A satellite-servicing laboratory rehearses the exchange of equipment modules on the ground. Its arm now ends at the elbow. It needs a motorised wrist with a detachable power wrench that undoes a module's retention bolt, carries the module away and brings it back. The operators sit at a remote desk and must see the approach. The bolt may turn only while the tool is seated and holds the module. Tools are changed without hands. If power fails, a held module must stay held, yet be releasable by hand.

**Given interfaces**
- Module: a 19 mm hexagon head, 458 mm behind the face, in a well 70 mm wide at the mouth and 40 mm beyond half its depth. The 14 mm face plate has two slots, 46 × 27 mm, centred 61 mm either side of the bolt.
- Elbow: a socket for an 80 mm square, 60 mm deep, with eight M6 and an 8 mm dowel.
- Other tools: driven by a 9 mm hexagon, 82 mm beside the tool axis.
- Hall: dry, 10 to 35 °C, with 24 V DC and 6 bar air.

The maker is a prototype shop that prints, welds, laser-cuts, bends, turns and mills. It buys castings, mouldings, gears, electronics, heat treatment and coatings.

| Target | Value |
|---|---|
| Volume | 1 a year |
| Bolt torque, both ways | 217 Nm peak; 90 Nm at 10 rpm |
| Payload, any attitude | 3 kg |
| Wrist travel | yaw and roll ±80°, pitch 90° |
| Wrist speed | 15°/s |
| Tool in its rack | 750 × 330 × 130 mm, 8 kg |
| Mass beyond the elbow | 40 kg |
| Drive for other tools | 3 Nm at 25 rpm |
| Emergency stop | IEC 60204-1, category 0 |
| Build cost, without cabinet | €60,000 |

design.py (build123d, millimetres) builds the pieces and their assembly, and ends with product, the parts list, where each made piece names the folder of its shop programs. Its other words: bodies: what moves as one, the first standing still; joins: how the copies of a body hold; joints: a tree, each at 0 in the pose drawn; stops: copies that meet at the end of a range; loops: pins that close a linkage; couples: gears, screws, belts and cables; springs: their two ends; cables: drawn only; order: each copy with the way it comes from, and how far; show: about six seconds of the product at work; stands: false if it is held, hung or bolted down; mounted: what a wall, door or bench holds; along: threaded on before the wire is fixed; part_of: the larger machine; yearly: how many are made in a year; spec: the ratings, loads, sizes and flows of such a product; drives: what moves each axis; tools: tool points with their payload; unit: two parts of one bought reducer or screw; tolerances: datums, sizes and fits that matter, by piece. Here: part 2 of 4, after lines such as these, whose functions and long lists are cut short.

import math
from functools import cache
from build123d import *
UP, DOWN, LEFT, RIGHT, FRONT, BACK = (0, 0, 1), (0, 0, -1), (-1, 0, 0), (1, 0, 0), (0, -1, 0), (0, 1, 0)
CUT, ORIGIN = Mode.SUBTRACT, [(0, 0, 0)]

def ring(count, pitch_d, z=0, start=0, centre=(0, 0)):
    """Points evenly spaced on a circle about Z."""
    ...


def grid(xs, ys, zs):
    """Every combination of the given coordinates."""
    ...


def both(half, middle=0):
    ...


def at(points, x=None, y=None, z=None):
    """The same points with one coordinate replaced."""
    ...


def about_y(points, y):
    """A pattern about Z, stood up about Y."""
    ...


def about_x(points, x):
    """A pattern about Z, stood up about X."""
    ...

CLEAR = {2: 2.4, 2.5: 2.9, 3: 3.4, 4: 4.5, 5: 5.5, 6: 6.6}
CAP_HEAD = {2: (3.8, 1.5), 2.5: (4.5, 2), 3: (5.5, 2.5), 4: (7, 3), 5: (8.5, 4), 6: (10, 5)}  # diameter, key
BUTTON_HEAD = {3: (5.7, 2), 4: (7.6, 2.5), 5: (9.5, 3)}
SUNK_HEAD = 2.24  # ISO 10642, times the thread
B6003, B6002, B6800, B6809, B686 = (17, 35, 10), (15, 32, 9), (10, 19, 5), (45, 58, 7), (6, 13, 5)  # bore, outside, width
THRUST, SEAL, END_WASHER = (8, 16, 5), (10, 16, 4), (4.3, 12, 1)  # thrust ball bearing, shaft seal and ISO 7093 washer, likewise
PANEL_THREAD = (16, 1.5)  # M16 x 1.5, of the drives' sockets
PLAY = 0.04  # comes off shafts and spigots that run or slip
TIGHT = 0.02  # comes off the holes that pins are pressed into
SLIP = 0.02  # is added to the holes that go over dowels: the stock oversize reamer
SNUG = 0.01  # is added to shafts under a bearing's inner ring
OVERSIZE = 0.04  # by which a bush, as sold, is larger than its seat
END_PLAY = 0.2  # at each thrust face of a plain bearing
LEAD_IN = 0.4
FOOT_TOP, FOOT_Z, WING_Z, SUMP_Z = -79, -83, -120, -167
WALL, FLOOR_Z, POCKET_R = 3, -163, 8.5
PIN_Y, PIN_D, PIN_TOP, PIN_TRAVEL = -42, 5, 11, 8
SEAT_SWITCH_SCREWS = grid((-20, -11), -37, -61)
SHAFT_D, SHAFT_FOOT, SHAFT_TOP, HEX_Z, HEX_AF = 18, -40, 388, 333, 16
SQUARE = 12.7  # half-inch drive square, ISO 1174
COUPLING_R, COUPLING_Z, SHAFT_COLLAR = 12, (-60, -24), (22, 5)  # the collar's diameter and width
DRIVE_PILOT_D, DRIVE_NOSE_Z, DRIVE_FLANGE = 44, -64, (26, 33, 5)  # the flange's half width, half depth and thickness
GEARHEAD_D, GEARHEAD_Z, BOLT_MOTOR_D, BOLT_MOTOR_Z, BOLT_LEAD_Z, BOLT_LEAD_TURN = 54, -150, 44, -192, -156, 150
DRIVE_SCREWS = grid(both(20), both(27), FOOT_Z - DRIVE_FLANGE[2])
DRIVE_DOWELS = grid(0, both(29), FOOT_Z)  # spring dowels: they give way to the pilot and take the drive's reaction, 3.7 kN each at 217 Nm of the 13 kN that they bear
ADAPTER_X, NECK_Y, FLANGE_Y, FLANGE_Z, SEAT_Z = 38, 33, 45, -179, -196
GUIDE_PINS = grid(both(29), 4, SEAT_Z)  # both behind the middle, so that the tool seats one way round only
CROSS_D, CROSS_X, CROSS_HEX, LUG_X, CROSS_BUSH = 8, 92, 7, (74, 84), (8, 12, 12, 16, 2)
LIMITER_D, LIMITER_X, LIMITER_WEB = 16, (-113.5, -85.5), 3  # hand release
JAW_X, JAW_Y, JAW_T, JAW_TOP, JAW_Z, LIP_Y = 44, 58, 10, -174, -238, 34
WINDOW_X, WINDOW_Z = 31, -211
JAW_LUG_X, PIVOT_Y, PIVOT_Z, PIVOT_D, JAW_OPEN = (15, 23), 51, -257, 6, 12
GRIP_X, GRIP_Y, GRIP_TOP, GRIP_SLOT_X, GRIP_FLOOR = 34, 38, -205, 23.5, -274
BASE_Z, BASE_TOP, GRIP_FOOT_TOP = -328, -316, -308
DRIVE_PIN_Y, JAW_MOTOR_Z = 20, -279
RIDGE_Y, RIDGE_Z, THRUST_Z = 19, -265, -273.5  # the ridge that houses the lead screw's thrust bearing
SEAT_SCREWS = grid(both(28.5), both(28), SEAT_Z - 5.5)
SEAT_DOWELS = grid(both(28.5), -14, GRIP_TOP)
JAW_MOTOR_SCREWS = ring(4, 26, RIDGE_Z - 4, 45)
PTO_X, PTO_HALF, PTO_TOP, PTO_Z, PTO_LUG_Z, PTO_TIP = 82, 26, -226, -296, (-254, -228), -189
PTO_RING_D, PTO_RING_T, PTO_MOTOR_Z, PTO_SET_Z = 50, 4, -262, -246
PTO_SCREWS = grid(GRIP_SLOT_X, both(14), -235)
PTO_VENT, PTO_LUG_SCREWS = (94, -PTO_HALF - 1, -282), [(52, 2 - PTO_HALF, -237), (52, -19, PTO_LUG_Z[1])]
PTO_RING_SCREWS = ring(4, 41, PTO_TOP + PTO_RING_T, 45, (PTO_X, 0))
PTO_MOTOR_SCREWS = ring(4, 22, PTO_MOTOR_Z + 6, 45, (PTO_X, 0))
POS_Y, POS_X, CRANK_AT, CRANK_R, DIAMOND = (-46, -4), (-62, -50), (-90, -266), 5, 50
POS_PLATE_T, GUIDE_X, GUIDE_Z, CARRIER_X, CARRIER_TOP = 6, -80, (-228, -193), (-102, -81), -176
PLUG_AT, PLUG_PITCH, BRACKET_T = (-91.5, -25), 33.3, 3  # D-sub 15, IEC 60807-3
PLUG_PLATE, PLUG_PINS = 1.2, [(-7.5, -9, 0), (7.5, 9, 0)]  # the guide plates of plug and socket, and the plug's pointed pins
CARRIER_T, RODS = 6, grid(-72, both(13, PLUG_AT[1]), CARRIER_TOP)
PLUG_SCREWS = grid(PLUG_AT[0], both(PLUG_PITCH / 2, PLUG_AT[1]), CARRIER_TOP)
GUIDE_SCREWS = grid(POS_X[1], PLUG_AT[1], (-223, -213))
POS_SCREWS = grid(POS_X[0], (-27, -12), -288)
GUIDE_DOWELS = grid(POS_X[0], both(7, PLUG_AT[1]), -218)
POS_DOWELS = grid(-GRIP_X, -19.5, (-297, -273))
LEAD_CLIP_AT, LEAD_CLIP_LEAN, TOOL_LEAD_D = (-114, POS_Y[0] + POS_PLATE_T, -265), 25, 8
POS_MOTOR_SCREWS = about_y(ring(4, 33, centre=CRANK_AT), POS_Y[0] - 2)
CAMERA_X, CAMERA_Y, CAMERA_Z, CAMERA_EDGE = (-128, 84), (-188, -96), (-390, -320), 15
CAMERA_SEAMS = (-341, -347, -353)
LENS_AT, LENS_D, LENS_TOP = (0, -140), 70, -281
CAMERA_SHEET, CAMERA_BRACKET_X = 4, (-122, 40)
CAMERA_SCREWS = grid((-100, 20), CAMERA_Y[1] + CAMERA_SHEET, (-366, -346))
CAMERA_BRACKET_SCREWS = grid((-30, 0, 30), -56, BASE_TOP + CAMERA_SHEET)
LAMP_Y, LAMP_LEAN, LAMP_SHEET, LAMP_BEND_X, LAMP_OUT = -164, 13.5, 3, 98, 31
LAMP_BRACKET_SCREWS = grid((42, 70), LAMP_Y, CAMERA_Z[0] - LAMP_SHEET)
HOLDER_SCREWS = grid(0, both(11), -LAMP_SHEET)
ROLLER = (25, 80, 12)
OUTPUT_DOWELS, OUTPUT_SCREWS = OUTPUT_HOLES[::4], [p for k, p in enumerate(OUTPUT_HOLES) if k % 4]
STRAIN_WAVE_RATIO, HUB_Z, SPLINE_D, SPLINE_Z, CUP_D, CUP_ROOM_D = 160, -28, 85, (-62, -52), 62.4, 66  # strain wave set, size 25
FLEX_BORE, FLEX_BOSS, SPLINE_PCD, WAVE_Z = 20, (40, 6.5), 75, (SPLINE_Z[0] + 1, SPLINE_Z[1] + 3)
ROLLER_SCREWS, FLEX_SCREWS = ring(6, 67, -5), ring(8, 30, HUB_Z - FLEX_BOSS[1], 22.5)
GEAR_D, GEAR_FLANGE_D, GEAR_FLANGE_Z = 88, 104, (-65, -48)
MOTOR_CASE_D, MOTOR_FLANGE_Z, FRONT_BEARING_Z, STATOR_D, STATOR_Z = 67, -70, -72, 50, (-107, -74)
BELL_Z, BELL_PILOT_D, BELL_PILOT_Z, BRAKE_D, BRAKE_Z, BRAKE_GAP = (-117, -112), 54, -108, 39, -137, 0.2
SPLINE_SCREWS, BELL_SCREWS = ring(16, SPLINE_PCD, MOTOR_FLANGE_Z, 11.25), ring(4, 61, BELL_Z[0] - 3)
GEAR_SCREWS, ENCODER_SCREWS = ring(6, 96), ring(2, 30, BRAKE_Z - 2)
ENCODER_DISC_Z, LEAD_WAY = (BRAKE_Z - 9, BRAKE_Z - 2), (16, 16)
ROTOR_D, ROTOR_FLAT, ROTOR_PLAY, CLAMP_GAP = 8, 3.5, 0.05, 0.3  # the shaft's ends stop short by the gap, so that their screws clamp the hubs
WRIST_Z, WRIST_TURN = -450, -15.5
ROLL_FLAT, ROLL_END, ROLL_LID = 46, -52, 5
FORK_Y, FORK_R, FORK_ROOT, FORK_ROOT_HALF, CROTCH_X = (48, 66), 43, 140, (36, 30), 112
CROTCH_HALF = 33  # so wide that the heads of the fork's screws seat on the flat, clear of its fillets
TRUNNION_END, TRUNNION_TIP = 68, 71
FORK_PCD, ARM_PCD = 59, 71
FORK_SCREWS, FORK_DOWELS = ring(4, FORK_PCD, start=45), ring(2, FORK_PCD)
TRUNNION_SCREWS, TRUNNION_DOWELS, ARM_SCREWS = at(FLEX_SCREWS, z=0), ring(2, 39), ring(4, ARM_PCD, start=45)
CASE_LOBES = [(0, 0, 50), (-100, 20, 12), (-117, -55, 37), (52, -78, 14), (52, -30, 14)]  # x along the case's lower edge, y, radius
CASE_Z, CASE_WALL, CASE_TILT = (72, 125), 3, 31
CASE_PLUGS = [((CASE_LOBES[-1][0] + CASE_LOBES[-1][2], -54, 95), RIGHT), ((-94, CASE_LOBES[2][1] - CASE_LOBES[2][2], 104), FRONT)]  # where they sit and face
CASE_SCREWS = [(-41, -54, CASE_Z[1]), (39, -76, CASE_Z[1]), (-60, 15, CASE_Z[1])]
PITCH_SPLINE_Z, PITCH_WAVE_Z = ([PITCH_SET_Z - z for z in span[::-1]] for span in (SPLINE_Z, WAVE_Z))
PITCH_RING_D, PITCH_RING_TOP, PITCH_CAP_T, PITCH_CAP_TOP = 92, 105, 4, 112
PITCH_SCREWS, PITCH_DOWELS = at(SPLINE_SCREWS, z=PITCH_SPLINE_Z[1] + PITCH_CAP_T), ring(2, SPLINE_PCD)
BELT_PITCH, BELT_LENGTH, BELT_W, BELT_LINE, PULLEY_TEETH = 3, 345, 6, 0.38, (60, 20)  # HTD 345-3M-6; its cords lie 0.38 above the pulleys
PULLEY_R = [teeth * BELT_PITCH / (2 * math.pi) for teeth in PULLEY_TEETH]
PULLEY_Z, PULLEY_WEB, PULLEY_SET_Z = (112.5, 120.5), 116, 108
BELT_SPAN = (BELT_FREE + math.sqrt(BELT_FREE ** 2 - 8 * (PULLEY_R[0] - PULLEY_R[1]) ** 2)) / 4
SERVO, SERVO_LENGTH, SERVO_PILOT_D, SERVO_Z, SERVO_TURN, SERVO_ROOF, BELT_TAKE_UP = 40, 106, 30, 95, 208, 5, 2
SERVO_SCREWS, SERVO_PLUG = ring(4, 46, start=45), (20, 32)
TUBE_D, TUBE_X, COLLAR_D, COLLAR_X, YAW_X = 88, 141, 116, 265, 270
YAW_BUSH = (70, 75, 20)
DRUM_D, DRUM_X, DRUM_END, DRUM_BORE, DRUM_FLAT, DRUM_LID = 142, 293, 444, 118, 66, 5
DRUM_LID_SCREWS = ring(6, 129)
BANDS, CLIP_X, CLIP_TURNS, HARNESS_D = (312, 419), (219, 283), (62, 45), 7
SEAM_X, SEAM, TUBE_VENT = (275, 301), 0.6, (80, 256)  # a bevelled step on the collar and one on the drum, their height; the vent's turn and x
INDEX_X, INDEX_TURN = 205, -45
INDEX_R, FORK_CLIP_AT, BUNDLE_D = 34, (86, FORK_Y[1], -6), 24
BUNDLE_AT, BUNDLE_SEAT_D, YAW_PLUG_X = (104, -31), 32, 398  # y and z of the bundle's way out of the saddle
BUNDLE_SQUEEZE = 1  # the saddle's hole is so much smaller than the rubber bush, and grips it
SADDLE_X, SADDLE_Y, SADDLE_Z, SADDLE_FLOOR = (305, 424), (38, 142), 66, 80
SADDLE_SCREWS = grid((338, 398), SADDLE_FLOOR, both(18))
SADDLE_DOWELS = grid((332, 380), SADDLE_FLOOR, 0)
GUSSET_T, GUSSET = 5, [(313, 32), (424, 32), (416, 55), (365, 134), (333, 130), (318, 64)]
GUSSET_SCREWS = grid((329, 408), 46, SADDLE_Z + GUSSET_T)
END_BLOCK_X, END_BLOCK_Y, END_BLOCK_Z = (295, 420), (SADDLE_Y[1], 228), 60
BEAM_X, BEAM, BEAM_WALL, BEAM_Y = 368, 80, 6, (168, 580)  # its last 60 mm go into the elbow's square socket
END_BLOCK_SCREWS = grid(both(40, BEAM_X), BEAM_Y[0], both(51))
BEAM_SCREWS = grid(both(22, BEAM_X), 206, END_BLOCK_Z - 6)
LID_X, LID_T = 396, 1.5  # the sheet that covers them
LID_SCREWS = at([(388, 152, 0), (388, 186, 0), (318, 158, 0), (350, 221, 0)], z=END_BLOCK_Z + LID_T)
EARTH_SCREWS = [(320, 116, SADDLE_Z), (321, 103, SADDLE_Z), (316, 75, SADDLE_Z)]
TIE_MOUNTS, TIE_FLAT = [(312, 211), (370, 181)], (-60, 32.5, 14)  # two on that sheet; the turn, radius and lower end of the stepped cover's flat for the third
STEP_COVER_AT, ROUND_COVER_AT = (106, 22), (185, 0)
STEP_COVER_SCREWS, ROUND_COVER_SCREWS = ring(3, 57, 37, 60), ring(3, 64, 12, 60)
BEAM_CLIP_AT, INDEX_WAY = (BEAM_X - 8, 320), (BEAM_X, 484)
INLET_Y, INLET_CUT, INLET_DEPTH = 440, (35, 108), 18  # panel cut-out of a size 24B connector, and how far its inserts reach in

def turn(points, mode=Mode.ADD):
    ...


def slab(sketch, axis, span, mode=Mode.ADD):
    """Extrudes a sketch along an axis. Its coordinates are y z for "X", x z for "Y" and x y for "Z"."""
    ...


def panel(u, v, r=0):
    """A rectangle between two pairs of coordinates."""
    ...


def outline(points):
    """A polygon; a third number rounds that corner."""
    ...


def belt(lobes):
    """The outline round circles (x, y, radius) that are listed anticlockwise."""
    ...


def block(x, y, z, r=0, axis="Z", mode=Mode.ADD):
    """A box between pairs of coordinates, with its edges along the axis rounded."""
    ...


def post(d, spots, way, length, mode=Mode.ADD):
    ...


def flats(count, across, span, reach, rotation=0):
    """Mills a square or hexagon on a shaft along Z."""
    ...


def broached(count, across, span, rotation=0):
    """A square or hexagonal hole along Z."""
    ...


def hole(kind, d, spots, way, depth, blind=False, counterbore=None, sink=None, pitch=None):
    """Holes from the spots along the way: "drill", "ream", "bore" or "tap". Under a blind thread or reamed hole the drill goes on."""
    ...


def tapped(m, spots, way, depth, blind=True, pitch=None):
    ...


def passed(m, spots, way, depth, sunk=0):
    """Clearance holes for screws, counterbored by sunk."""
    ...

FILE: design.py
def make_gripper_seat():
    with BuildPart() as part:
        block(both(GRIP_X + 2), both(GRIP_Y), (GRIP_TOP, SEAT_Z), 4)
        block(both(18), both(24), (GRIP_TOP, SEAT_Z), 8.5, mode=CUT)
        passed(5, at(SEAT_SCREWS, z=SEAT_Z), DOWN, SEAT_Z - GRIP_TOP, SEAT_Z - SEAT_SCREWS[0][2])
        hole("ream", 8 - TIGHT, GUIDE_PINS, DOWN, SEAT_Z - GRIP_TOP)
        hole("ream", 4 + SLIP, at(SEAT_DOWELS, z=SEAT_Z), DOWN, SEAT_Z - GRIP_TOP)
    return part.part


def make_jaw():
    """The front jaw; the rear one is the same, turned half round."""
    inner, arm, foot = JAW_T - JAW_Y, 7, PIVOT_Z - 10
    with BuildPart() as part:
        slab(outline([(-JAW_Y, JAW_Z), (inner, JAW_Z), (inner, FLANGE_Z), (-LIP_Y, FLANGE_Z), (-LIP_Y, JAW_TOP), (-JAW_Y, JAW_TOP)]), "X", both(JAW_X))
        with BuildSketch(mode=Mode.PRIVATE) as lug:
            add(outline([(-JAW_Y, JAW_Z), (-JAW_Y, foot, 7), (-40, foot, 5), (-30, PIVOT_Z - arm), (-14, PIVOT_Z - arm, 2), (-14, PIVOT_Z + arm, 2), (inner, PIVOT_Z + arm, 5.5), (inner, JAW_Z)]))
            with Locations((-DRIVE_PIN_Y + 5, PIVOT_Z)):
                SlotOverall(20, 5.1, mode=CUT)
        slab(lug.sketch, "X", both(JAW_LUG_X[1]))
        block(both(JAW_LUG_X[0]), (-JAW_Y, 0), (foot - 20, JAW_Z - 1.5), 6.5, "Y", CUT)
        slab(outline([(-WINDOW_X, WINDOW_Z, 5), (WINDOW_X, WINDOW_Z, 5), (WINDOW_X, FLANGE_Z, 2.2), (-WINDOW_X, FLANGE_Z, 2.2)]), "Y", (-JAW_Y, inner), CUT)
        hole("ream", PIVOT_D + 0.05, [(JAW_LUG_X[1], -PIVOT_Y, PIVOT_Z)], LEFT, 2 * JAW_LUG_X[1])
    return part.part


def make_crosshead():
    half = JAW_LUG_X[0] - 0.2
    with BuildPart() as part:
        block(both(half), both(DRIVE_PIN_Y + 6), both(6), 3)
        tapped(8, [(0, 0, 6)], DOWN, 12, blind=False)
        hole("ream", 5 - TIGHT, grid(half, both(DRIVE_PIN_Y), 0), LEFT, 2 * half)
    return part.part


def make_takeoff_housing():
    with BuildPart() as part:
        block(both(PTO_HALF, PTO_X), both(PTO_HALF + 1), (PTO_Z, PTO_TOP))
        block((GRIP_X, PTO_X - PTO_HALF), both(PTO_HALF - 2), PTO_LUG_Z)
        post(38, [(PTO_X, 0, PTO_Z)], UP, PTO_MOTOR_Z - PTO_Z, CUT)
        post(29, [(PTO_X, 0, PTO_TOP)], DOWN, PTO_TOP - PTO_MOTOR_SCREWS[0][2], CUT)
        hole("bore", B6002[1], [(PTO_X, 0, PTO_TOP)], DOWN, B6002[2], blind=True)
        hole("ream", 14, [(PTO_X, 0, PTO_MOTOR_SCREWS[0][2])], DOWN, 6)
        passed(3, at(PTO_MOTOR_SCREWS, z=PTO_MOTOR_Z), UP, 6)
        tapped(3, at(PTO_RING_SCREWS, z=PTO_TOP), DOWN, 7.5)
        tapped(5, at(PTO_SCREWS, x=GRIP_X), RIGHT, 12)
        hole("drill", 6, [(PTO_X, PTO_HALF + 1, PTO_SET_Z)], FRONT, 14)  # for the set screw
        hole("drill", 3, [PTO_VENT], BACK, 14)
        tapped(3, PTO_LUG_SCREWS[:1], BACK, 5.5)
        tapped(3, PTO_LUG_SCREWS[1:], DOWN, 4.8)
    return part.part


def make_takeoff_ring():
    with BuildPart() as part:
        turn([(14, 0), (PTO_RING_D / 2, 0), (PTO_RING_D / 2, PTO_RING_T, 0.8), (14, PTO_RING_T, LEAD_IN)])
        hole("drill", CLEAR[3], [(x - PTO_X, y, PTO_RING_T) for x, y, _ in PTO_RING_SCREWS], DOWN, PTO_RING_T, sink=6.8)
    return part.part


def make_takeoff_spindle():
    foot, seat, crown = PTO_SET_Z - 6, (B6002[0] + SNUG) / 2, PTO_TIP - 12
    with BuildPart() as part:
        turn([(3, foot, LEAD_IN), (seat, foot, 0.8), (seat, PTO_TOP), (9.5, PTO_TOP), (9.5, PTO_TOP + 1), (13, PTO_TOP + 1), (13, crown, -4), (5, crown),
              (5, PTO_TIP, 1), (0, PTO_TIP), (0, foot + 14.5), (2.9, foot + 14.5), (2.9, foot + 13), (3, foot + 13)])
        flats(6, 9, (crown + 2, PTO_TIP), 8, 30)
        tapped(4, [(0, seat, PTO_SET_Z)], FRONT, 5.5, blind=False)
    return part.part


# ---- Connector positioner
def make_positioner_frame():
    front, (x, z) = POS_Y[0], CRANK_AT
    with BuildPart() as part:
        block(POS_X, POS_Y, (-304, -207))
        block((POS_X[1], -GRIP_X), (-34, POS_Y[1]), (-302, -268))
        with BuildSketch(mode=Mode.PRIVATE) as plate:
            with Locations(CRANK_AT):
                RectangleRounded(DIAMOND, DIAMOND, 10, rotation=45)
            add(panel(POS_X, both(30, z)))
            fillet([v for v in plate.vertices() if abs(v.X - POS_X[0]) < 0.01 and abs(v.Y - z) < 20], 3.2)
        slab(plate.sketch, "Y", (front, front + POS_PLATE_T))
        hole("ream", 8, [(x, front, z)], BACK, POS_PLATE_T)
        tapped(2.5, at(POS_MOTOR_SCREWS, y=front), BACK, POS_PLATE_T, blind=False)
        tapped(4, at([LEAD_CLIP_AT], y=front), BACK, POS_PLATE_T, blind=False)
        passed(4, GUIDE_SCREWS, LEFT, POS_X[1] - POS_X[0])
        passed(5, at(POS_SCREWS, x=-GRIP_X), LEFT, -GRIP_X - POS_X[0])
        hole("ream", 4 + SLIP, POS_DOWELS, LEFT, 7, blind=True)
        hole("ream", 3 + SLIP, at(GUIDE_DOWELS, x=POS_X[1]), LEFT, POS_X[1] - POS_X[0])
    return part.part


def make_positioner_guide():
    with BuildPart() as part:
        block((GUIDE_X, POS_X[0]), POS_Y, GUIDE_Z)
        block(both(2.6, RODS[0][0]), (POS_Y[0], RODS[0][1]), both(11, sum(GUIDE_Z) / 2), 2.2, "Y", CUT)
        hole("ream", 6.1, at(RODS, z=GUIDE_Z[1]), DOWN, GUIDE_Z[1] - GUIDE_Z[0])
        tapped(4, at(GUIDE_SCREWS, x=POS_X[0]), LEFT, 10)
        hole("ream", 3 - TIGHT, GUIDE_DOWELS, LEFT, 6.5, blind=True)
    return part.part


YOKE_Y, YOKE_SLOT, CRANK_Y = (-31, -26), 4.1, (-39.5, -31.5)


def make_plug_carrier():
    """Its yoke is a fork, which slips over the crank pin from the side."""
    x, z = CRANK_AT[0], CRANK_AT[1] + CRANK_R
    with BuildPart() as part:
        block(CARRIER_X, POS_Y, (-218, CARRIER_TOP))
        block((CARRIER_X[1], RODS[0][0] + 6), POS_Y, (CARRIER_TOP - CARRIER_T, CARRIER_TOP))
        block(CARRIER_X, YOKE_Y, (z - 6, -218))
        block(both(6, PLUG_AT[0]), both(13.2, PLUG_AT[1]), (CARRIER_TOP - 28, CARRIER_TOP), 3.2, mode=CUT)
        with BuildSketch(mode=Mode.PRIVATE) as slot:
            with Locations((CARRIER_X[1], z)):
                SlotCenterToCenter(2 * (CARRIER_X[1] - x + CRANK_R + 0.3), YOKE_SLOT)
                RegularPolygon(YOKE_SLOT / 2 + 2 * LEAD_IN, 4)
        slab(slot.sketch, "Y", YOKE_Y, CUT)
        hole("ream", 6 - TIGHT, RODS, DOWN, CARRIER_T)
        tapped(3, PLUG_SCREWS, DOWN, 7)
        hole("drill", 9, [(CARRIER_X[0], PLUG_AT[1], CARRIER_TOP - 22)], RIGHT, 6)
    return part.part


def make_positioner_crank():
    t = CRANK_Y[1] - CRANK_Y[0]
    with BuildPart() as part:
        turn([(1.5, 0, 0.3), (9, 0, LEAD_IN), (9, t, LEAD_IN), (1.5, t)])
        hole("ream", 4 - TIGHT, [(0, -CRANK_R, t)], DOWN, t)
        tapped(3, [(0, 9, t / 2)], FRONT, 8.5, blind=False)
    return part.part


# ---- Camera and lamp
CAMERA_LEG = [(CAMERA_BRACKET_X[0], -84), (-60, -70), (-40, -47), (CAMERA_BRACKET_X[1], -47)]  # the level leg's free edge
CAMERA_BRACKET_Z = -378
LAMP_BRACKET = (30, 54, 25)  # its start in x, the length of its leaning end, half its width


def make_camera_bracket():
    t, y, top = CAMERA_SHEET, CAMERA_Y[1], BASE_TOP + CAMERA_SHEET
    with BuildPart() as part:
        slab(outline([(y, CAMERA_BRACKET_Z), (y + t, CAMERA_BRACKET_Z), (y + t, BASE_TOP, t), (y + 2 * t + 1, BASE_TOP), (y + 2 * t + 1, top), (y, top, 2 * t)]), "X", CAMERA_BRACKET_X)
        slab(outline([(CAMERA_BRACKET_X[0], y + 2 * t + 1), *CAMERA_LEG, (CAMERA_BRACKET_X[1], y + 2 * t + 1)]), "Z", (BASE_TOP, top))
        passed(5, CAMERA_BRACKET_SCREWS, DOWN, t)
        passed(5, CAMERA_SCREWS, FRONT, t)
    return part.part


LAMP_SEAT = Pos(LAMP_BEND_X, LAMP_Y, CAMERA_Z[0]) * Rot(0, -LAMP_LEAN, 0) * Pos(LAMP_OUT, 0, 0)


def make_lamp_bracket():
    t, top, (start, reach, half) = LAMP_SHEET, CAMERA_Z[0], LAMP_BRACKET
    on_end = lambda x, z: tuple((LAMP_SEAT * Pos(x - LAMP_OUT, 0, z)).position)[::2]
    knee = LAMP_BEND_X + t * math.tan(math.radians(LAMP_LEAN / 2))
    with BuildPart() as part:
        slab(outline([(start, top - t), (knee, top - t, 2 * t), on_end(reach, -t), on_end(reach, 0), (LAMP_BEND_X, top, t), (start, top)]), "Y", both(half, LAMP_Y))
        passed(4, LAMP_BRACKET_SCREWS, UP, t)
        passed(4, [(LAMP_SEAT * Pos(p)).position for p in HOLDER_SCREWS], Plane(LAMP_SEAT).z_dir, t)
    return part.part


# ---- Drive cartridge of yaw and roll
def make_gear_housing():
    r, flange, room, (low, high) = GEAR_D / 2 - PLAY, GEAR_FLANGE_D / 2, CUP_ROOM_D / 2, GEAR_FLANGE_Z
    with BuildPart() as part:
        turn([(ROLLER[1] / 2, -6, 0.5), (r, -6, 0.8), (r, high), (flange, high, 0.3), (flange, low, 0.3), (SPLINE_D / 2, low, 0.5), (SPLINE_D / 2, SPLINE_Z[1]),
              (room, SPLINE_Z[1]), (room, HUB_Z + 0.5), (28, HUB_Z + 0.5), (28, -ROLLER[2]), (ROLLER[1] / 2, -ROLLER[2])])
        tapped(4, at(ROLLER_SCREWS, z=-ROLLER[2]), DOWN, 11)
        tapped(4, at(SPLINE_SCREWS, z=SPLINE_Z[1]), UP, 13.5)
        passed(4, at(GEAR_SCREWS, z=low), UP, high - low)
    return part.part


def make_output_hub():
    """Solid, so that it closes the flexspline's cup."""
    r, pilot, t = (ROLLER[0] - PLAY) / 2, (FLEX_BORE - PLAY) / 2, -HUB_Z - ROLLER[2]
    with BuildPart() as part:
        turn([(0, HUB_Z - 3), (pilot, HUB_Z - 3, 0.5), (pilot, HUB_Z), (25, HUB_Z, 0.5), (25, -ROLLER[2], 0.5), (r, -ROLLER[2]), (r, 3, 0.8), (0, 3)])
        tapped(5, at(OUTPUT_SCREWS, z=HUB_Z), UP, t, blind=False)
        hole("ream", 5 - TIGHT, at(OUTPUT_DOWELS, z=HUB_Z), UP, t)
        tapped(6, at(FLEX_SCREWS, z=HUB_Z), UP, 11)
    return part.part


SEAL_WEB_D = 14.5  # the shoulder between a shaft seal and its bearing


def make_motor_housing():
    r, case, front, seat = (SPLINE_D - PLAY) / 2, MOTOR_CASE_D / 2, SPLINE_Z[0], FRONT_BEARING_Z + B6800[2]
    stator, pilot, web = (STATOR_D + PLAY) / 2, BELL_PILOT_D / 2, SEAL_WEB_D / 2  # the stator has room for its glue
    bearing = (B6800[1] - SNUG) / 2  # the front bearing locates the rotor: a light press, which the warmed housing takes and gives up by hand
    with BuildPart() as part:
        turn([(SEAL[1] / 2, front, LEAD_IN), (r, front, 0.5), (r, MOTOR_FLANGE_Z, 0.5), (case, MOTOR_FLANGE_Z), (case, BELL_Z[1], 0.3), (pilot, BELL_Z[1], 0.3),
              (pilot, BELL_PILOT_Z + 0.5), (stator, BELL_PILOT_Z + 0.5, 0.3), (stator, STATOR_Z[1]), (23, STATOR_Z[1]), (23, FRONT_BEARING_Z),
              (bearing, FRONT_BEARING_Z, 0.3), (bearing, seat), (web, seat), (web, front - SEAL[2]), (SEAL[1] / 2, front - SEAL[2])])
        passed(4, at(SPLINE_SCREWS, z=front), DOWN, front - MOTOR_FLANGE_Z)
        tapped(3, at(BELL_SCREWS, z=BELL_Z[1]), UP, 9)
    return part.part


def make_rotor_shaft():
    """A screw in each end clamps the hubs against a shoulder: the wave generator in front, brake and encoder behind."""
    seat, end, rotor = (B6800[0] + SNUG) / 2, (ROTOR_D - PLAY) / 2, 8 - PLAY / 2
    top, brake, foot = WAVE_Z[1] - CLAMP_GAP, BELL_Z[0] - BRAKE_GAP, ENCODER_DISC_Z[0] + CLAMP_GAP
    with BuildPart() as part:
        turn([(0, top), (end, top, 0.5), (end, WAVE_Z[0]), (seat, WAVE_Z[0], 0.3), (seat, FRONT_BEARING_Z), (6.2, FRONT_BEARING_Z), (6.2, STATOR_Z[1]), (9, STATOR_Z[1]),
              (9, STATOR_Z[1] - 3), (rotor, STATOR_Z[1] - 3), (rotor, STATOR_Z[0] + 2, 0.5), (6.2, STATOR_Z[0] + 2), (6.2, BELL_PILOT_Z), (seat, BELL_PILOT_Z),
              (seat, brake, 0.3), (end, brake), (end, foot, 0.5), (0, foot)])
        for span in ((WAVE_Z[0], top), (foot, brake)):
            block((ROTOR_FLAT, 6), both(6), span, mode=CUT)
        tapped(4, [(0, 0, top)], DOWN, 10)
        tapped(4, [(0, 0, foot)], UP, 10)
    return part.part


def make_end_bell():
    r, spigot, seat = MOTOR_CASE_D / 2, (BELL_PILOT_D - PLAY) / 2, BELL_PILOT_Z - B6800[2] - ROTOR_PLAY
    with BuildPart() as part:
        turn([(8, BELL_Z[0]), (r, BELL_Z[0], 0.3), (r, BELL_Z[1]), (spigot, BELL_Z[1]), (spigot, BELL_PILOT_Z, 0.3), (B6800[1] / 2, BELL_PILOT_Z, 0.3), (B6800[1] / 2, seat), (8, seat)])
        passed(3, at(BELL_SCREWS, z=BELL_Z[0]), UP, BELL_Z[1] - BELL_Z[0])
        hole("drill", 6.5, [(*LEAD_WAY, BELL_Z[0])], UP, BELL_PILOT_Z - BELL_Z[0])
    return part.part


# ---- Roll and pitch
ROLL_Z = BASE_Z - WRIST_Z
ROLL_COVER_SCREWS = ring(4, 86, ROLL_END, 45)


def make_roll_body():
    r, seat, top = GEAR_FLANGE_D / 2, SPLINE_D / 2 + PLAY, ROLL_Z + GEAR_FLANGE_Z[0]
    with BuildPart() as part:
        turn([(36, ROLL_END), (r, ROLL_END, 1), (r, top, 0.3), (seat, top, 0.5), (seat, top - 10), (36, top - 10)])
        for side, way in ((-1, BACK), (1, FRONT)):
            block(both(r), (side * ROLL_FLAT, side * r), (ROLL_END, FORK_R + 5), mode=CUT)
            tapped(6, about_y(TRUNNION_SCREWS, side * ROLL_FLAT), way, 15, blind=False)
            hole("ream", 5 - TIGHT, about_y(TRUNNION_DOWELS, side * ROLL_FLAT), way, 7.5, blind=True)
        hole("ream", 16, [(0, ROLL_FLAT, 0)], FRONT, ROLL_FLAT + r)
        tapped(4, at(GEAR_SCREWS, z=top), DOWN, 10)
        tapped(4, ROLL_COVER_SCREWS, UP, 9)
    return part.part


def make_roll_cover():
    with BuildPart() as part:
        with BuildSketch():
            Circle(GEAR_FLANGE_D / 2 - 1)
            Rectangle(GEAR_FLANGE_D, 2 * ROLL_FLAT, mode=Mode.INTERSECT)
        extrude(amount=ROLL_LID)
        passed(4, at(ROLL_COVER_SCREWS, z=0), UP, ROLL_LID)
        tapped(PANEL_THREAD[0], [(*LEAD_WAY, 0)], UP, ROLL_LID, blind=False, pitch=PANEL_THREAD[1])
    return part.part


PILOT_BEARING_Z = TRUNNION_TIP - B686[2]


def make_trunnion():
    """Both are alike. The near one centres the pitch drive's flexspline and holds the inner bearing of its shaft."""
    seat, shoulder, inner, outer = (B6809[0] + SNUG) / 2, FORK_Y[1] - B6809[2], 8 - PLAY / 2, (FLEX_BORE - PLAY) / 2
    floor = PILOT_BEARING_Z - ROTOR_PLAY
    with BuildPart() as part:
        turn([(0, ROLL_FLAT - 4), (inner, ROLL_FLAT - 4, 0.5), (inner, ROLL_FLAT), (24, ROLL_FLAT, 0.5), (24, shoulder), (seat, shoulder), (seat, TRUNNION_END, 0.8),
              (outer, TRUNNION_END), (outer, TRUNNION_TIP, 0.5), (B686[1] / 2, TRUNNION_TIP, 0.3), (B686[1] / 2, floor), (5, floor), (5, floor - 2), (0, floor - 2)])
        passed(6, at(TRUNNION_SCREWS, z=TRUNNION_END), DOWN, TRUNNION_END - ROLL_FLAT)
        hole("ream", 5 + SLIP, at(TRUNNION_DOWELS, z=ROLL_FLAT), UP, 7.5, blind=True)
    return part.part


def make_trunnion_cap():
    y, play = FORK_Y[1], END_PLAY / 2
    with BuildPart() as part:
        turn([(27, y + play), (29.3, y + play), (29.3, y), (FORK_R, y), (FORK_R, y + 6, 1), (29.5, y + 6), (29.5, y + 13, -3), (0, y + 13), (0, y + 10.5), (27, y + 10.5)])
        passed(5, at(ARM_SCREWS, z=y), UP, 6)
    return part.part


def on_arm(points, y):
    """A pattern of the pitch case, on an arm of the fork."""
    return about_y([tuple(Vector(p).rotate(Axis.Z, CASE_TILT)) for p in points], y)


def make_fork():
    (inner, outer), (root_y, root_z) = FORK_Y, FORK_ROOT_HALF
    with BuildPart() as part:
        half = [(-FORK_R, inner), (86, inner, 12), (CROTCH_X, CROTCH_HALF, 11)], [(FORK_ROOT, root_y), (98, outer, 25), (-FORK_R, outer)]
        mirrored = lambda points: [(x, -y, *rest) for x, y, *rest in points[::-1]]
        slab(outline(half[0] + mirrored(half[0]) + mirrored(half[1]) + half[1]), "Z", both(FORK_R))
        slab(belt([(0, 0, FORK_R), (FORK_ROOT, 0, root_z)]), "Y", both(outer), Mode.INTERSECT)
        hole("bore", B6809[1], [(0, -outer, 0)], BACK, 2 * outer)
        tapped(4, on_arm(PITCH_SCREWS, -outer), BACK, 11.5)
        tapped(5, on_arm(ARM_SCREWS, outer), FRONT, 12)
        hole("ream", 5 - TIGHT, on_arm(PITCH_DOWELS, -outer), BACK, 8.5, blind=True)
        tapped(4, [FORK_CLIP_AT], FRONT, 7)
        passed(6, about_x(FORK_SCREWS, FORK_ROOT), LEFT, FORK_ROOT - CROTCH_X + 1)
        hole("ream", 5 + SLIP, about_x(FORK_DOWELS, FORK_ROOT), LEFT, 8.5, blind=True)
    return part.part


SERVO_SEAT = Rot(0, 0, SERVO_TURN) * Pos(BELT_SPAN, 0, 0)


def make_pitch_plate():
    """It carries the circular spline in a ring, and the motor under a roof whose slots set the belt's tension."""
    foot, seat, roof, slide_ = FORK_Y[1], PITCH_SPLINE_Z[0], SERVO_Z + SERVO_ROOF, 2 * BELT_TAKE_UP
    with BuildPart() as part:
        slab(belt(CASE_LOBES), "Z", (foot, CASE_Z[0]))
        post(PITCH_RING_D, [(0, 0, foot)], UP, PITCH_RING_TOP - foot)
        slab(SERVO_SEAT * panel(both(SERVO / 2 + 8), both(SERVO / 2 + 6), 10), "Z", (foot, roof))
        slab(SERVO_SEAT * panel(both(SERVO / 2 + 1 + BELT_TAKE_UP), both(SERVO / 2 + 1), 6.5), "Z", (foot, SERVO_Z), CUT)
        with BuildSketch(mode=Mode.PRIVATE) as slots:
            SlotCenterToCenter(slide_, SERVO_PILOT_D + 0.2)
            with Locations(*SERVO_SCREWS):
                SlotCenterToCenter(slide_, CLEAR[4])
        slab(SERVO_SEAT * slots.sketch, "Z", (SERVO_Z, roof), CUT)
        post(54, [(0, 0, foot)], UP, seat - foot, CUT)
        post(CUP_ROOM_D, [(0, 0, TRUNNION_END)], UP, seat - TRUNNION_END, CUT)
        hole("bore", SPLINE_D, [(0, 0, PITCH_RING_TOP)], DOWN, PITCH_RING_TOP - seat, blind=True)
        passed(4, at(PITCH_SCREWS, z=seat), DOWN, seat - foot)
        hole("ream", 5 + SLIP, at(PITCH_DOWELS, z=seat), DOWN, seat - foot)
        tapped(3, at(CASE_SCREWS, z=foot), UP, CASE_Z[0] - foot, blind=False)
    return part.part


def make_pitch_cap():
    """It closes the gear's room, with the outer bearing and the seal of the pitch shaft.."""
    r, low, web, seal = (SPLINE_D - PLAY) / 2, PITCH_SPLINE_Z[1], SEAL_WEB_D / 2, PITCH_CAP_TOP - SEAL[2]
    with BuildPart() as part:
        turn([(B6800[1] / 2, low, 0.3), (r, low, 0.5), (r, low + PITCH_CAP_T, 0.3), (14, low + PITCH_CAP_T), (14, PITCH_CAP_TOP, 0.5), (SEAL[1] / 2, PITCH_CAP_TOP, LEAD_IN),
              (SEAL[1] / 2, seal), (web, seal), (web, low + B6800[2]), (B6800[1] / 2, low + B6800[2])])
        passed(4, PITCH_SCREWS, DOWN, PITCH_CAP_T)
    return part.part


WAVE_CLIP_Z = (PITCH_WAVE_Z[0] - 0.75, PITCH_WAVE_Z[0])


def make_pitch_shaft():
    """The wave generator sits on one flat, between the collar and a clip."""
    small, end, seat, top = (B686[0] + SNUG / 2) / 2, (ROTOR_D - PLAY) / 2, (B6800[0] + SNUG) / 2, PULLEY_WEB - CLAMP_GAP
    with BuildPart() as part:
        turn([(0, PILOT_BEARING_Z), (small, PILOT_BEARING_Z, 0.3), (small, TRUNNION_TIP), (end, TRUNNION_TIP, 0.3), (end, WAVE_CLIP_Z[0]), (3, WAVE_CLIP_Z[0]), (3, WAVE_CLIP_Z[1]),
              (end, WAVE_CLIP_Z[1]), (end, PITCH_WAVE_Z[1]), (6.2, PITCH_WAVE_Z[1]), (6.2, PITCH_SPLINE_Z[1]), (seat, PITCH_SPLINE_Z[1]), (seat, PULLEY_Z[0], 0.3),
              (end, PULLEY_Z[0]), (end, top, 0.3), (0, top)])
        for span in ((TRUNNION_TIP, PITCH_WAVE_Z[1]), (PULLEY_Z[0], top)):
            block((ROTOR_FLAT, 6), both(6), span, mode=CUT)
        tapped(4, [(0, 0, top)], DOWN, 10)
    return part.part


def make_pitch_cover():
    with BuildPart() as part:
        slab(belt(CASE_LOBES), "Z", CASE_Z)
        fillet(part.edges().group_by(Axis.Z)[-1], 6)
        slab(belt([(x, y, r - CASE_WALL) for x, y, r in CASE_LOBES]), "Z", (CASE_Z[0], CASE_Z[1] - CASE_WALL), CUT)
        hole("drill", CLEAR[3], CASE_SCREWS, DOWN, CASE_WALL, sink=6.8)
        for spot, way in CASE_PLUGS:
            hole("drill", 20, [spot], -Vector(way), CASE_WALL)
    return part.part

# ---- Yaw and forearm; the turned pieces lie along their own Z
def make_torque_shaft():
    r, magnet_way = (YAW_BUSH[0] - 3 * PLAY) / 2, round_tube(INDEX_TURN, -1, 0)
    with BuildPart() as part:
        turn([(24, FORK_ROOT, 0.5), (r, FORK_ROOT, 1), (r, FORK_ROOT + 26, 0.5), (INDEX_R, FORK_ROOT + 26), (INDEX_R, INDEX_X + 7, 1), (28, INDEX_X + 7),
              (28, YAW_X - 3), (26, YAW_X - 3), (26, YAW_X), (ROLLER[0] / 2, YAW_X, LEAD_IN),
              (ROLLER[0] / 2, YAW_X - 9), (24, YAW_X - 9)])
        passed(5, at(OUTPUT_SCREWS, z=YAW_X), DOWN, 9)
        hole("ream", 5 + SLIP, at(OUTPUT_DOWELS, z=YAW_X), DOWN, 9)
        hole("drill", 6.1, [round_tube(INDEX_TURN, INDEX_R, INDEX_X)], magnet_way, 3.5, blind=True)
        tapped(6, at(FORK_SCREWS, z=FORK_ROOT), UP, 14)
        hole("ream", 5 - TIGHT, ring(2, FORK_PCD, FORK_ROOT, 90), UP, 8, blind=True)
    return part.part


def round_tube(turn_, radius, z):
    """A point on the wrist tube or drum, in their own coordinates: turn_ degrees from the front toward the top."""
    return (-radius * math.sin(math.radians(turn_)), -radius * math.cos(math.radians(turn_)), z)


def make_wrist_tube():
    r, collar = TUBE_D / 2, COLLAR_D / 2
    with BuildPart() as part:
        turn([(YAW_BUSH[1] / 2, TUBE_X, 0.8), (r, TUBE_X, 2), (r, COLLAR_X), (collar - SEAM, COLLAR_X, 2), (collar - SEAM, SEAM_X[0] - SEAM), (collar, SEAM_X[0]), (collar, DRUM_X, 0.3),
              (GEAR_D / 2, DRUM_X, 0.5), (GEAR_D / 2, YAW_X - 1), (36, YAW_X - 1), (36, TUBE_X + YAW_BUSH[2]), (YAW_BUSH[1] / 2, TUBE_X + YAW_BUSH[2])])
        tapped(4, at(GEAR_SCREWS, z=DRUM_X), DOWN, 12)
        tapped(4, [round_tube(CLIP_TURNS[0], r, CLIP_X[0])], round_tube(CLIP_TURNS[0], -1, 0), 8.5, blind=False)
        tapped(4, [round_tube(CLIP_TURNS[1], collar, CLIP_X[1])], round_tube(CLIP_TURNS[1], -1, 0), 6)
        hole("drill", 3, [round_tube(TUBE_VENT[0], r, TUBE_VENT[1])], round_tube(TUBE_VENT[0], -1, 0), 8.5)
        tapped(3, [round_tube(INDEX_TURN, r, x) for x in both(10, INDEX_X)], round_tube(INDEX_TURN, -1, 0), 8.5, blind=False)
    return part.part


def make_drum():
    r, wall = DRUM_D / 2, YAW_X - GEAR_FLANGE_Z[1]
    with BuildPart() as part:
        turn([(GEAR_D / 2, DRUM_X), (r - SEAM, DRUM_X, 2), (r - SEAM, SEAM_X[1] - SEAM), (r, SEAM_X[1]), (r, DRUM_END, 0.5),
              (DRUM_BORE / 2, DRUM_END, 0.5), (DRUM_BORE / 2, wall), (GEAR_D / 2, wall, 0.5)])
        block(both(r), (DRUM_FLAT, r), (BANDS[0] + 8, BANDS[1] - 4), mode=CUT)
        passed(4, at(GEAR_SCREWS, z=DRUM_X), UP, wall - DRUM_X)
        tapped(4, at(DRUM_LID_SCREWS, z=DRUM_END), DOWN, 9)
        tapped(6, [(-z, DRUM_FLAT, x) for x, _, z in SADDLE_SCREWS], FRONT, 12, blind=False)
        hole("ream", 8 - TIGHT, [(0, DRUM_FLAT, x) for x, _, _ in SADDLE_DOWELS], FRONT, 8)
        tapped(PANEL_THREAD[0], [(0, DRUM_FLAT, YAW_PLUG_X)], FRONT, 8, blind=False, pitch=PANEL_THREAD[1])
    return part.part


def make_drum_cover():
    with BuildPart() as part:
        post(DRUM_D, [(0, 0, 0)], UP, DRUM_LID)
        passed(4, at(DRUM_LID_SCREWS, z=DRUM_LID), DOWN, DRUM_LID)
    return part.part


def make_saddle():
    with BuildPart() as part:
        block(SADDLE_X, SADDLE_Y, both(SADDLE_Z))
        with BuildSketch(mode=Mode.PRIVATE) as cradle:
            Circle(DRUM_D / 2 + 2)
            add(panel((DRUM_FLAT, DRUM_D), both(DRUM_D)), mode=CUT)
            fillet(cradle.vertices().group_by(Axis.X)[-1], POCKET_R)
        slab(cradle.sketch, "X", SADDLE_X, CUT)
        post(DRUM_D + 6, [(BANDS[0] + 9, 0, 0)], LEFT, 20, CUT)
        post(DRUM_D + 6, [(BANDS[1] - 5, 0, 0)], RIGHT, 20, CUT)
        block((322, 410), (SADDLE_FLOOR, SADDLE_Y[1]), both(42), POCKET_R, "Y", CUT)
        passed(6, at(SADDLE_SCREWS, y=DRUM_FLAT), BACK, SADDLE_FLOOR - DRUM_FLAT)
        hole("drill", 22, [(YAW_PLUG_X, DRUM_FLAT, 0)], BACK, SADDLE_FLOOR - DRUM_FLAT)
        post(BUNDLE_SEAT_D - BUNDLE_SQUEEZE, [(SADDLE_X[0], *BUNDLE_AT)], RIGHT, 45, CUT)
        hole("ream", 8 + SLIP, SADDLE_DOWELS, FRONT, SADDLE_FLOOR - DRUM_FLAT)
        tapped(6, at(END_BLOCK_SCREWS, y=SADDLE_Y[1]), FRONT, 16)
        tapped(6, at(GUSSET_SCREWS, z=SADDLE_Z), DOWN, 13, blind=False)
        tapped(6, at(GUSSET_SCREWS, z=-SADDLE_Z), UP, 13, blind=False)
        tapped(3, EARTH_SCREWS, DOWN, 7.5)
        hole("drill", 25, [(SADDLE_X[0], *STEP_COVER_AT)], RIGHT, 22)
        tapped(4, on_cover(STEP_COVER_SCREWS, SADDLE_X[0], STEP_COVER_AT), RIGHT, 10)
    return part.part


def on_cover(screws, x, centre):
    """The screws of an access cover, on the face that it closes."""
    return [(x, centre[0] + p[1], centre[1] + p[0]) for p in screws]


def make_gusset():
    with BuildPart() as part:
        slab(outline([(*p, 3) for p in GUSSET]), "Z", (0, GUSSET_T))
        passed(6, at(GUSSET_SCREWS, z=0), UP, GUSSET_T)
    return part.part


def make_forearm_block():
    with BuildPart() as part:
        block(END_BLOCK_X, END_BLOCK_Y, both(END_BLOCK_Z))
        block(both(BEAM / 2 + 0.15, BEAM_X), (BEAM_Y[0], END_BLOCK_Y[1]), both(BEAM / 2 + 0.15), POCKET_R, "Y", CUT)
        block(both(28, BEAM_X), END_BLOCK_Y, both(28), POCKET_R, "Y", CUT)
        passed(6, at(END_BLOCK_SCREWS, y=END_BLOCK_Y[1]), FRONT, END_BLOCK_Y[1] - END_BLOCK_Y[0], END_BLOCK_Y[1] - BEAM_Y[0])
        for side, way in ((1, DOWN), (-1, UP)):
            passed(6, at(BEAM_SCREWS, z=side * END_BLOCK_Z), way, END_BLOCK_Z - BEAM / 2, END_BLOCK_Z - BEAM_SCREWS[0][2])
        hole("drill", 16, [(END_BLOCK_X[0], 157, 0)], RIGHT, 46)  # to the drive leads
        tapped(4, on_cover(ROUND_COVER_SCREWS, END_BLOCK_X[0], ROUND_COVER_AT), RIGHT, 10)
        tapped(3, at(LID_SCREWS, z=END_BLOCK_Z), DOWN, 6)
    return part.part


def make_block_cover():
    with BuildPart() as part:
        block((END_BLOCK_X[0], LID_X), (END_BLOCK_Y[0] + 1, END_BLOCK_Y[1]), (0, LID_T), 2)
        passed(3, at(LID_SCREWS, z=0), UP, LID_T)
    return part.part


INLET_SCREWS = grid(both(16, BEAM_X), both(65, INLET_Y), -BEAM / 2)
ELBOW_SCREWS = grid(both(22, BEAM_X), (BEAM_Y[1] - 45, BEAM_Y[1] - 15), BEAM / 2)  # eight M6 and a dowel hold it in the elbow's socket
ELBOW_DOWEL = (BEAM_X, BEAM_Y[1] - 30, BEAM / 2)


def square_tube():
    with BuildPart() as part:
        block(both(BEAM / 2, BEAM_X), BEAM_Y, both(BEAM / 2), 10, "Y")
        block(both(BEAM / 2 - BEAM_WALL, BEAM_X), BEAM_Y, both(BEAM / 2 - BEAM_WALL), 10 - BEAM_WALL, "Y", CUT)
    return part.part


def make_forearm():
    with BuildPart() as part:
        add(square_tube())
        block(both(INLET_CUT[0] / 2, BEAM_X), both(INLET_CUT[1] / 2, INLET_Y), (-BEAM / 2, 0), 4.2, mode=CUT)
        tapped(6, at(BEAM_SCREWS + ELBOW_SCREWS, z=BEAM / 2), DOWN, BEAM_WALL, blind=False)
        tapped(6, at(BEAM_SCREWS + ELBOW_SCREWS, z=-BEAM / 2), UP, BEAM_WALL, blind=False)
        hole("ream", 8, [ELBOW_DOWEL], DOWN, BEAM_WALL)
        tapped(4, INLET_SCREWS, UP, BEAM_WALL, blind=False)
        hole("drill", 12, [(*INDEX_WAY, BEAM / 2)], DOWN, BEAM_WALL)
        tapped(4, [(*BEAM_CLIP_AT, BEAM / 2)], DOWN, BEAM_WALL, blind=False)
    return part.part


def make_stepped_cover():
    step = STEP_COVER_SCREWS[0][2]
    with BuildPart() as part:
        turn([(23, 0), (34, 0), (34, step, -2), (23, step), (23, 55, -6), (0, 55), (0, 51), (18, 51), (18, step - 4), (23, step - 4)])
        slab(Rot(0, 0, TIE_FLAT[0]) * panel((TIE_FLAT[1], 40), both(20)), "Z", (TIE_FLAT[2], step), CUT)
        passed(4, at(STEP_COVER_SCREWS, z=0), UP, step)
    return part.part


def make_round_cover():
    with BuildPart() as part:
        turn([(26, 0), (42, 0), (42, 40, -5), (0, 40), (0, 36), (26, 36)])
        passed(4, at(ROUND_COVER_SCREWS, z=40), DOWN, 40, 40 - ROUND_COVER_SCREWS[0][2])
    return part.part


# ---- Standard parts
def shank(m, length, top=0):
    tip = 0.12 * min(m, 5)
    return [(0, -length), (m / 2 - tip, -length), (m / 2, tip - length), (m / 2, top)]


def key_socket(across, top, depth):
    broached(6, across, (top - depth, top))


@cache
def cap_screw(m, length):
    d, key = CAP_HEAD[m]
    with BuildPart() as part:
        turn(shank(m, length) + [(d / 2, 0), (d / 2, m, m / 10), (0, m)])
        key_socket(key, m, 0.55 * m)
    return part.part


@cache
def button_screw(m, length):
    (d, key), high = BUTTON_HEAD[m], 0.55 * m
    with BuildPart() as part:
        turn(shank(m, length) + [(d / 2, 0), (d / 2, 0.15 * high), (0.4 * d, 0.75 * high, -0.5 * m), (0.28 * d, high), (0, high)])
        key_socket(key, high, 0.6 * high)
    return part.part


@cache
def sunk_screw(m, length):
    r = SUNK_HEAD * m / 2
    with BuildPart() as part:
        turn(shank(m, length, m / 2 - r) + [(r, 0), (0, 0)])
        key_socket(BUTTON_HEAD[m][1], 0, 0.44 * m)
    return part.part


@cache
def set_screw(m, length):
    with BuildPart() as part:
        turn(shank(m, length) + [(0, 0)])
        key_socket(m / 2, 0, 0.4 * m)
    return part.part


@cache
def dowel(d, length):
    with BuildPart() as part:
        turn([(0, 0), (d / 2, 0, d / 10), (d / 2, length, d / 10), (0, length)])
    return part.part


def spring_dowel(d, length):
    """ISO 8752, drawn as fitted"""
    bore = 0.6 * d
    with BuildPart() as part:
        turn([(bore / 2, 0), (d / 2, 0, d / 10), (d / 2, length, d / 10), (bore / 2, length)])
        block(both(d / 20), (-d, 0), (0, length), mode=CUT)
    return part.part


@cache
def sleeve(bore, outside, low, high):
    with BuildPart() as part:
        turn([(r, z, 0.3) for r, z in ((bore / 2, low), (outside / 2, low), (outside / 2, high), (bore / 2, high))])
    return part.part


def inner_ring(bore, outside, width):
    return sleeve(bore, bore + 0.32 * (outside - bore), 0, width)


@cache
def outer_ring(bore, outside, width):
    r = (bore + 0.32 * (outside - bore)) / 2 + 0.2
    with BuildPart() as part:
        turn([(r, 0), (outside / 2, 0, 0.3), (outside / 2, width, 0.3), (r, width)])
    return part.part


@cache
def flanged_bush(bore, outside, length, flange, t):
    """The flange stands on z = 0, the sleeve points down."""
    with BuildPart() as part:
        turn([(bore / 2, t - length, 0.3), ((outside + OVERSIZE) / 2, t - length, 0.4), ((outside + OVERSIZE) / 2, 0), (flange / 2, 0), (flange / 2, t), (bore / 2, t, 0.3)])
    return part.part


def grommet(bore, seat, wall, barb=0.5):
    """It is pushed into a wall from below: its flange lies under z = 0, its barb above the wall."""
    with BuildPart() as part:
        turn([(bore / 2, -1.5, -0.5), (seat / 2 + 1.5, -1.5, -1), (seat / 2 + 1.5, 0), (seat / 2, 0), (seat / 2, wall), *[(seat / 2 + barb, wall)] * bool(barb), (seat / 2 - 0.5, wall + 2), (bore / 2, wall + 2)])
    return part.part


def shim(bore, outside, t):
    with BuildPart() as part:
        turn([(bore / 2, 0), (outside / 2, 0), (outside / 2, t), (bore / 2, t)])
    return part.part


def open_ring(bore, outside, t, gap):
    with BuildPart() as part:
        turn([(bore / 2, 0), (outside / 2, 0), (outside / 2, t), (bore / 2, t)])
        block(both(gap / 2), (-outside, 0), (0, t), mode=CUT)
    return part.part


def bare(d, spots, way, depth):
    post(d, spots, way, depth, CUT)


# ---- Bought units: the mounting face is z = 0, the shaft points up
def gearmotor(d, length, pilot, shaft_d, screws=(), flange=None):
    """screws: thread and spots on the face; flange: its outline, thickness, screw and spots."""
    with BuildPart() as part:
        waist = -0.45 * length
        turn([(0, -length), (d / 2 - 0.5, -length, 1), (d / 2 - 0.5, waist), (d / 2, waist), (d / 2, 0), (pilot / 2, 0), (pilot / 2, 2, 0.3), (0, 2)])
        if screws:
            bare(screws[0], screws[1], DOWN, 8)
        if flange:
            slab(flange[0], "Z", (-flange[1], 0))
            bare(CLEAR[flange[2]], flange[3], DOWN, flange[1])
        bare(shaft_d + 0.1, [(0, 0, 2)], DOWN, 12)
    return part.part


def motor_shaft(d, reach, flat):
    with BuildPart() as part:
        turn([(0, -10), (d / 2, -10), (d / 2, reach, 0.3), (0, reach)])
        if flat:
            block((flat, d), both(d), (4, reach), mode=CUT)
    return part.part


LATCH_MOTOR_HOLES, JAW_MOTOR_HOLES = ring(4, 26, start=45), at(JAW_MOTOR_SCREWS, z=0)
PTO_MOTOR_HOLES = [(x - PTO_X, y, 0) for x, y, _ in PTO_MOTOR_SCREWS]
LEAD_SCREW = 42


def lead_screw():
    """Its collar pulls against the thrust bearing; its foot slides in the gear motor's hollow output, which so carries torque alone."""
    collar = THRUST_Z - JAW_MOTOR_Z
    with BuildPart() as part:
        turn([(0, -10), (4, -10), (4, collar - 3), (7, collar - 3), (7, collar), (4, collar), (4, LEAD_SCREW, 0.3), (0, LEAD_SCREW)])
    return part.part


BOLT_LEAD_WAY = Vector(RIGHT).rotate(Axis.Z, BOLT_LEAD_TURN)


def bolt_drive():
    half_x, half_y, t = DRIVE_FLANGE
    pilot, gears, motor = (DRIVE_PILOT_D - PLAY) / 2, GEARHEAD_D / 2, BOLT_MOTOR_D / 2
    with BuildPart() as part:
        turn([(0, BOLT_MOTOR_Z), (motor, BOLT_MOTOR_Z, 2), (motor, GEARHEAD_Z), (gears, GEARHEAD_Z, 1), (gears, FOOT_Z), (pilot, FOOT_Z), (pilot, DRIVE_NOSE_Z, 1), (0, DRIVE_NOSE_Z)])
        block(both(half_x), both(half_y), (FOOT_Z - t, FOOT_Z), 5)
        post(10, ring(1, BOLT_MOTOR_D - 4, BOLT_LEAD_Z, BOLT_LEAD_TURN), BOLT_LEAD_WAY, 14)
        bare(20.1, [(0, 0, DRIVE_NOSE_Z)], DOWN, 26)
        bare(CLEAR[5], DRIVE_SCREWS, UP, t)
        bare(6, DRIVE_DOWELS, DOWN, t + 0.5)
    return part.part


def bolt_spindle():
    with BuildPart() as part:
        turn([(0, DRIVE_NOSE_Z - 26), (10, DRIVE_NOSE_Z - 26), (10, COUPLING_Z[0]), (8, COUPLING_Z[0]), (8, SHAFT_FOOT - 2, 1), (0, SHAFT_FOOT - 2)])
        flats(4, SQUARE, (COUPLING_Z[0], SHAFT_FOOT), 10, 45)
    return part.part


def release_limiter():
    """Its outer hexagon slips on its hub at 1.2 Nm; drawn as one piece"""
    (outer, inner), head = LIMITER_X, -CROSS_X - LIMITER_WEB
    with BuildPart() as part:
        turn([(3.25, outer), (LIMITER_D / 2, outer, 1), (LIMITER_D / 2, inner, 0.5), (CLEAR[3] / 2, inner), (CLEAR[3] / 2, head), (3.25, head)])
        broached(6, CROSS_HEX + 0.1, (-CROSS_X, inner), 30)
        flats(6, 13, (outer, outer + 8), LIMITER_D)
    return part.part


def servo_motor():
    with BuildPart() as part:
        block(both(SERVO / 2), both(SERVO / 2), (-SERVO_LENGTH, 0), 6)
        post(SERVO_PILOT_D, ORIGIN, UP, 2.5)
        post(SERVO_PLUG[0], [(0, 0, -SERVO_LENGTH)], DOWN, SERVO_PLUG[1])
        bare(4, SERVO_SCREWS, DOWN, 9)
        bare(ROTOR_D + 0.1, [(0, 0, 2.5)], DOWN, 12.5)
    return part.part


def pulley_grooves(k):
    r = PULLEY_R[k] - BELT_LINE
    with BuildSketch(mode=Mode.PRIVATE) as grooves:
        with PolarLocations(r, PULLEY_TEETH[k]):
            SlotOverall(2.5, 1.9)
    slab(grooves.sketch, "Z", PULLEY_Z, CUT)


def pitch_pulley():
    r, (low, high) = PULLEY_R[0] - BELT_LINE, PULLEY_Z
    with BuildPart() as part:
        add(on_flat([(ROTOR_D / 2, low), (r, low), (r, high), (r - 5, high), (r - 5, PULLEY_WEB), (ROTOR_D / 2, PULLEY_WEB)], PULLEY_WEB))
        pulley_grooves(0)
    return part.part


def motor_pulley():
    r, (low, high), foot = PULLEY_R[1] - BELT_LINE, PULLEY_Z, PULLEY_SET_Z - 3.5
    with BuildPart() as part:
        turn([(ROTOR_D / 2, foot), (8, foot), (8, low - 0.8), (r + 2.5, low - 0.8), (r + 2.5, low), (r, low), (r, high), (r + 2.5, high), (r + 2.5, high + 0.8), (ROTOR_D / 2, high + 0.8)])
        pulley_grooves(1)
        bare(3, [(8, 0, PULLEY_SET_Z)], LEFT, 5)
    return part.part


def toothed_belt():
    """Drawn without its teeth"""
    span = both(BELT_W / 2, sum(PULLEY_Z) / 2)
    with BuildPart() as part:
        for out, mode in ((2 * BELT_LINE, Mode.ADD), (-BELT_LINE, CUT)):
            slab(belt([(0, 0, PULLEY_R[0] + out), (BELT_SPAN, 0, PULLEY_R[1] + out)]), "Z", span, mode)
    return part.part


DRIVE_PLUG = (20, 7, 40, 14)  # diameter; how far its socket reaches in; its length; the height of the elbow of the angled one


def drive_plug(angled):
    """A keyed plug, locked on its socket; the socket's thread points down."""
    d, inward, length, elbow = DRIVE_PLUG
    with BuildPart() as part:
        top = elbow + d / 2 if angled else length
        turn([(0, -inward), (PANEL_THREAD[0] / 2, -inward, 0.8), (PANEL_THREAD[0] / 2, 0), (d / 2, 0), (d / 2, top, 2), (0, top)])
        if angled:
            post(d - 3, [(0, 0, elbow)], LEFT, length)
    return part.part


def barrel_switch(length):
    with BuildPart() as part:
        turn([(0, 0), (4, 0, 0.4), (4, length, 0.4), (0, length)])
    return part.part


def switch_nut():
    with BuildPart() as part:
        turn([(4, 0), (7.4, 0, 0.5), (7.4, 3, 0.5), (4, 3)])
        flats(6, 13, (0, 3), 9)
    return part.part


def seat_switch():
    with BuildPart() as part:
        block((-24, -3.5), (PIN_Y - 1, SEAT_SWITCH_SCREWS[0][1]), both(4, SEAT_SWITCH_SCREWS[0][2]))
        bare(CLEAR[2.5], SEAT_SWITCH_SCREWS, FRONT, 6)
    return part.part


def d_sub(plug):
    """Each sits in a guide plate that starts at z = 0: the plug mates upward, the socket downward. The pins are home before the shells meet."""
    t, way = PLUG_PLATE, 1 if plug else -1
    with BuildPart() as part:
        block(both(10.5), both(19.6), (0, way * t), 1)
        block(both(5), both(12.4), (0, -way * 11), 2.5)
        if plug:
            block(both(4.65), both(13.1), (t, t + 6), 2.5)
            block(both(4.2), both(12.6), (t, t + 6), 2, mode=CUT)
            post(3, at(PLUG_PINS, z=t), UP, 13)
            with Locations(*at(PLUG_PINS, z=t + 13)):
                Cone(1.5, 0.3, 2.5, align=(Align.CENTER, Align.CENTER, Align.MIN))
        else:
            block(both(3.95), both(12.35), (-t - 5.8, -t), 2)
            bare(3.2, PLUG_PINS, DOWN, t)
        bare(3.1, grid(0, both(PLUG_PITCH / 2), 0), (0, 0, way), t)
    return part.part


C_MOUNT = (25.4, 0.794)  # 1 inch, 32 threads
CAMERA_PLUGS = [(CAMERA_X[0], -166, -346), (CAMERA_X[0], -170, -370)]


def camera_section():
    (front, back), (low, high) = CAMERA_Y, CAMERA_Z
    return outline([(front, low, 3), (back, low, 3), (back, high - CAMERA_EDGE - 2, 4), (back - CAMERA_EDGE, high, 2), (front + CAMERA_EDGE, high, 2), (front, high - CAMERA_EDGE - 2, 4)])


def camera_body():
    with BuildPart() as part:
        slab(camera_section(), "X", (CAMERA_X[0], CAMERA_X[1] - 4))
        block((CAMERA_X[0], CAMERA_X[1]), (CAMERA_Y[0] + CAMERA_EDGE, CAMERA_Y[1] - CAMERA_EDGE), (CAMERA_Z[1] - 1.5, CAMERA_Z[1]), mode=CUT)
        for z in CAMERA_SEAMS:
            block(CAMERA_X, both(0.5, CAMERA_Y[0]), both(0.5, z), mode=CUT)
        bare(C_MOUNT[0], [(*LENS_AT, CAMERA_Z[1])], DOWN, 10)
        bare(5, at(CAMERA_SCREWS, y=CAMERA_Y[1]), FRONT, 10)
        bare(4, at(LAMP_BRACKET_SCREWS, z=CAMERA_Z[0]), UP, 9)
        bare(10, CAMERA_PLUGS, RIGHT, 8)
    return part.part


def camera_lid():
    with BuildPart() as part:
        block((CAMERA_X[0], CAMERA_X[1] - 4), (CAMERA_Y[0] + CAMERA_EDGE, CAMERA_Y[1] - CAMERA_EDGE), (CAMERA_Z[1] - 1.5, CAMERA_Z[1]))
        bare(C_MOUNT[0] + 1, [(*LENS_AT, CAMERA_Z[1])], DOWN, 1.5)
    return part.part


def camera_end():
    with BuildPart() as part:
        slab(camera_section(), "X", (CAMERA_X[1] - 4, CAMERA_X[1]))
    return part.part
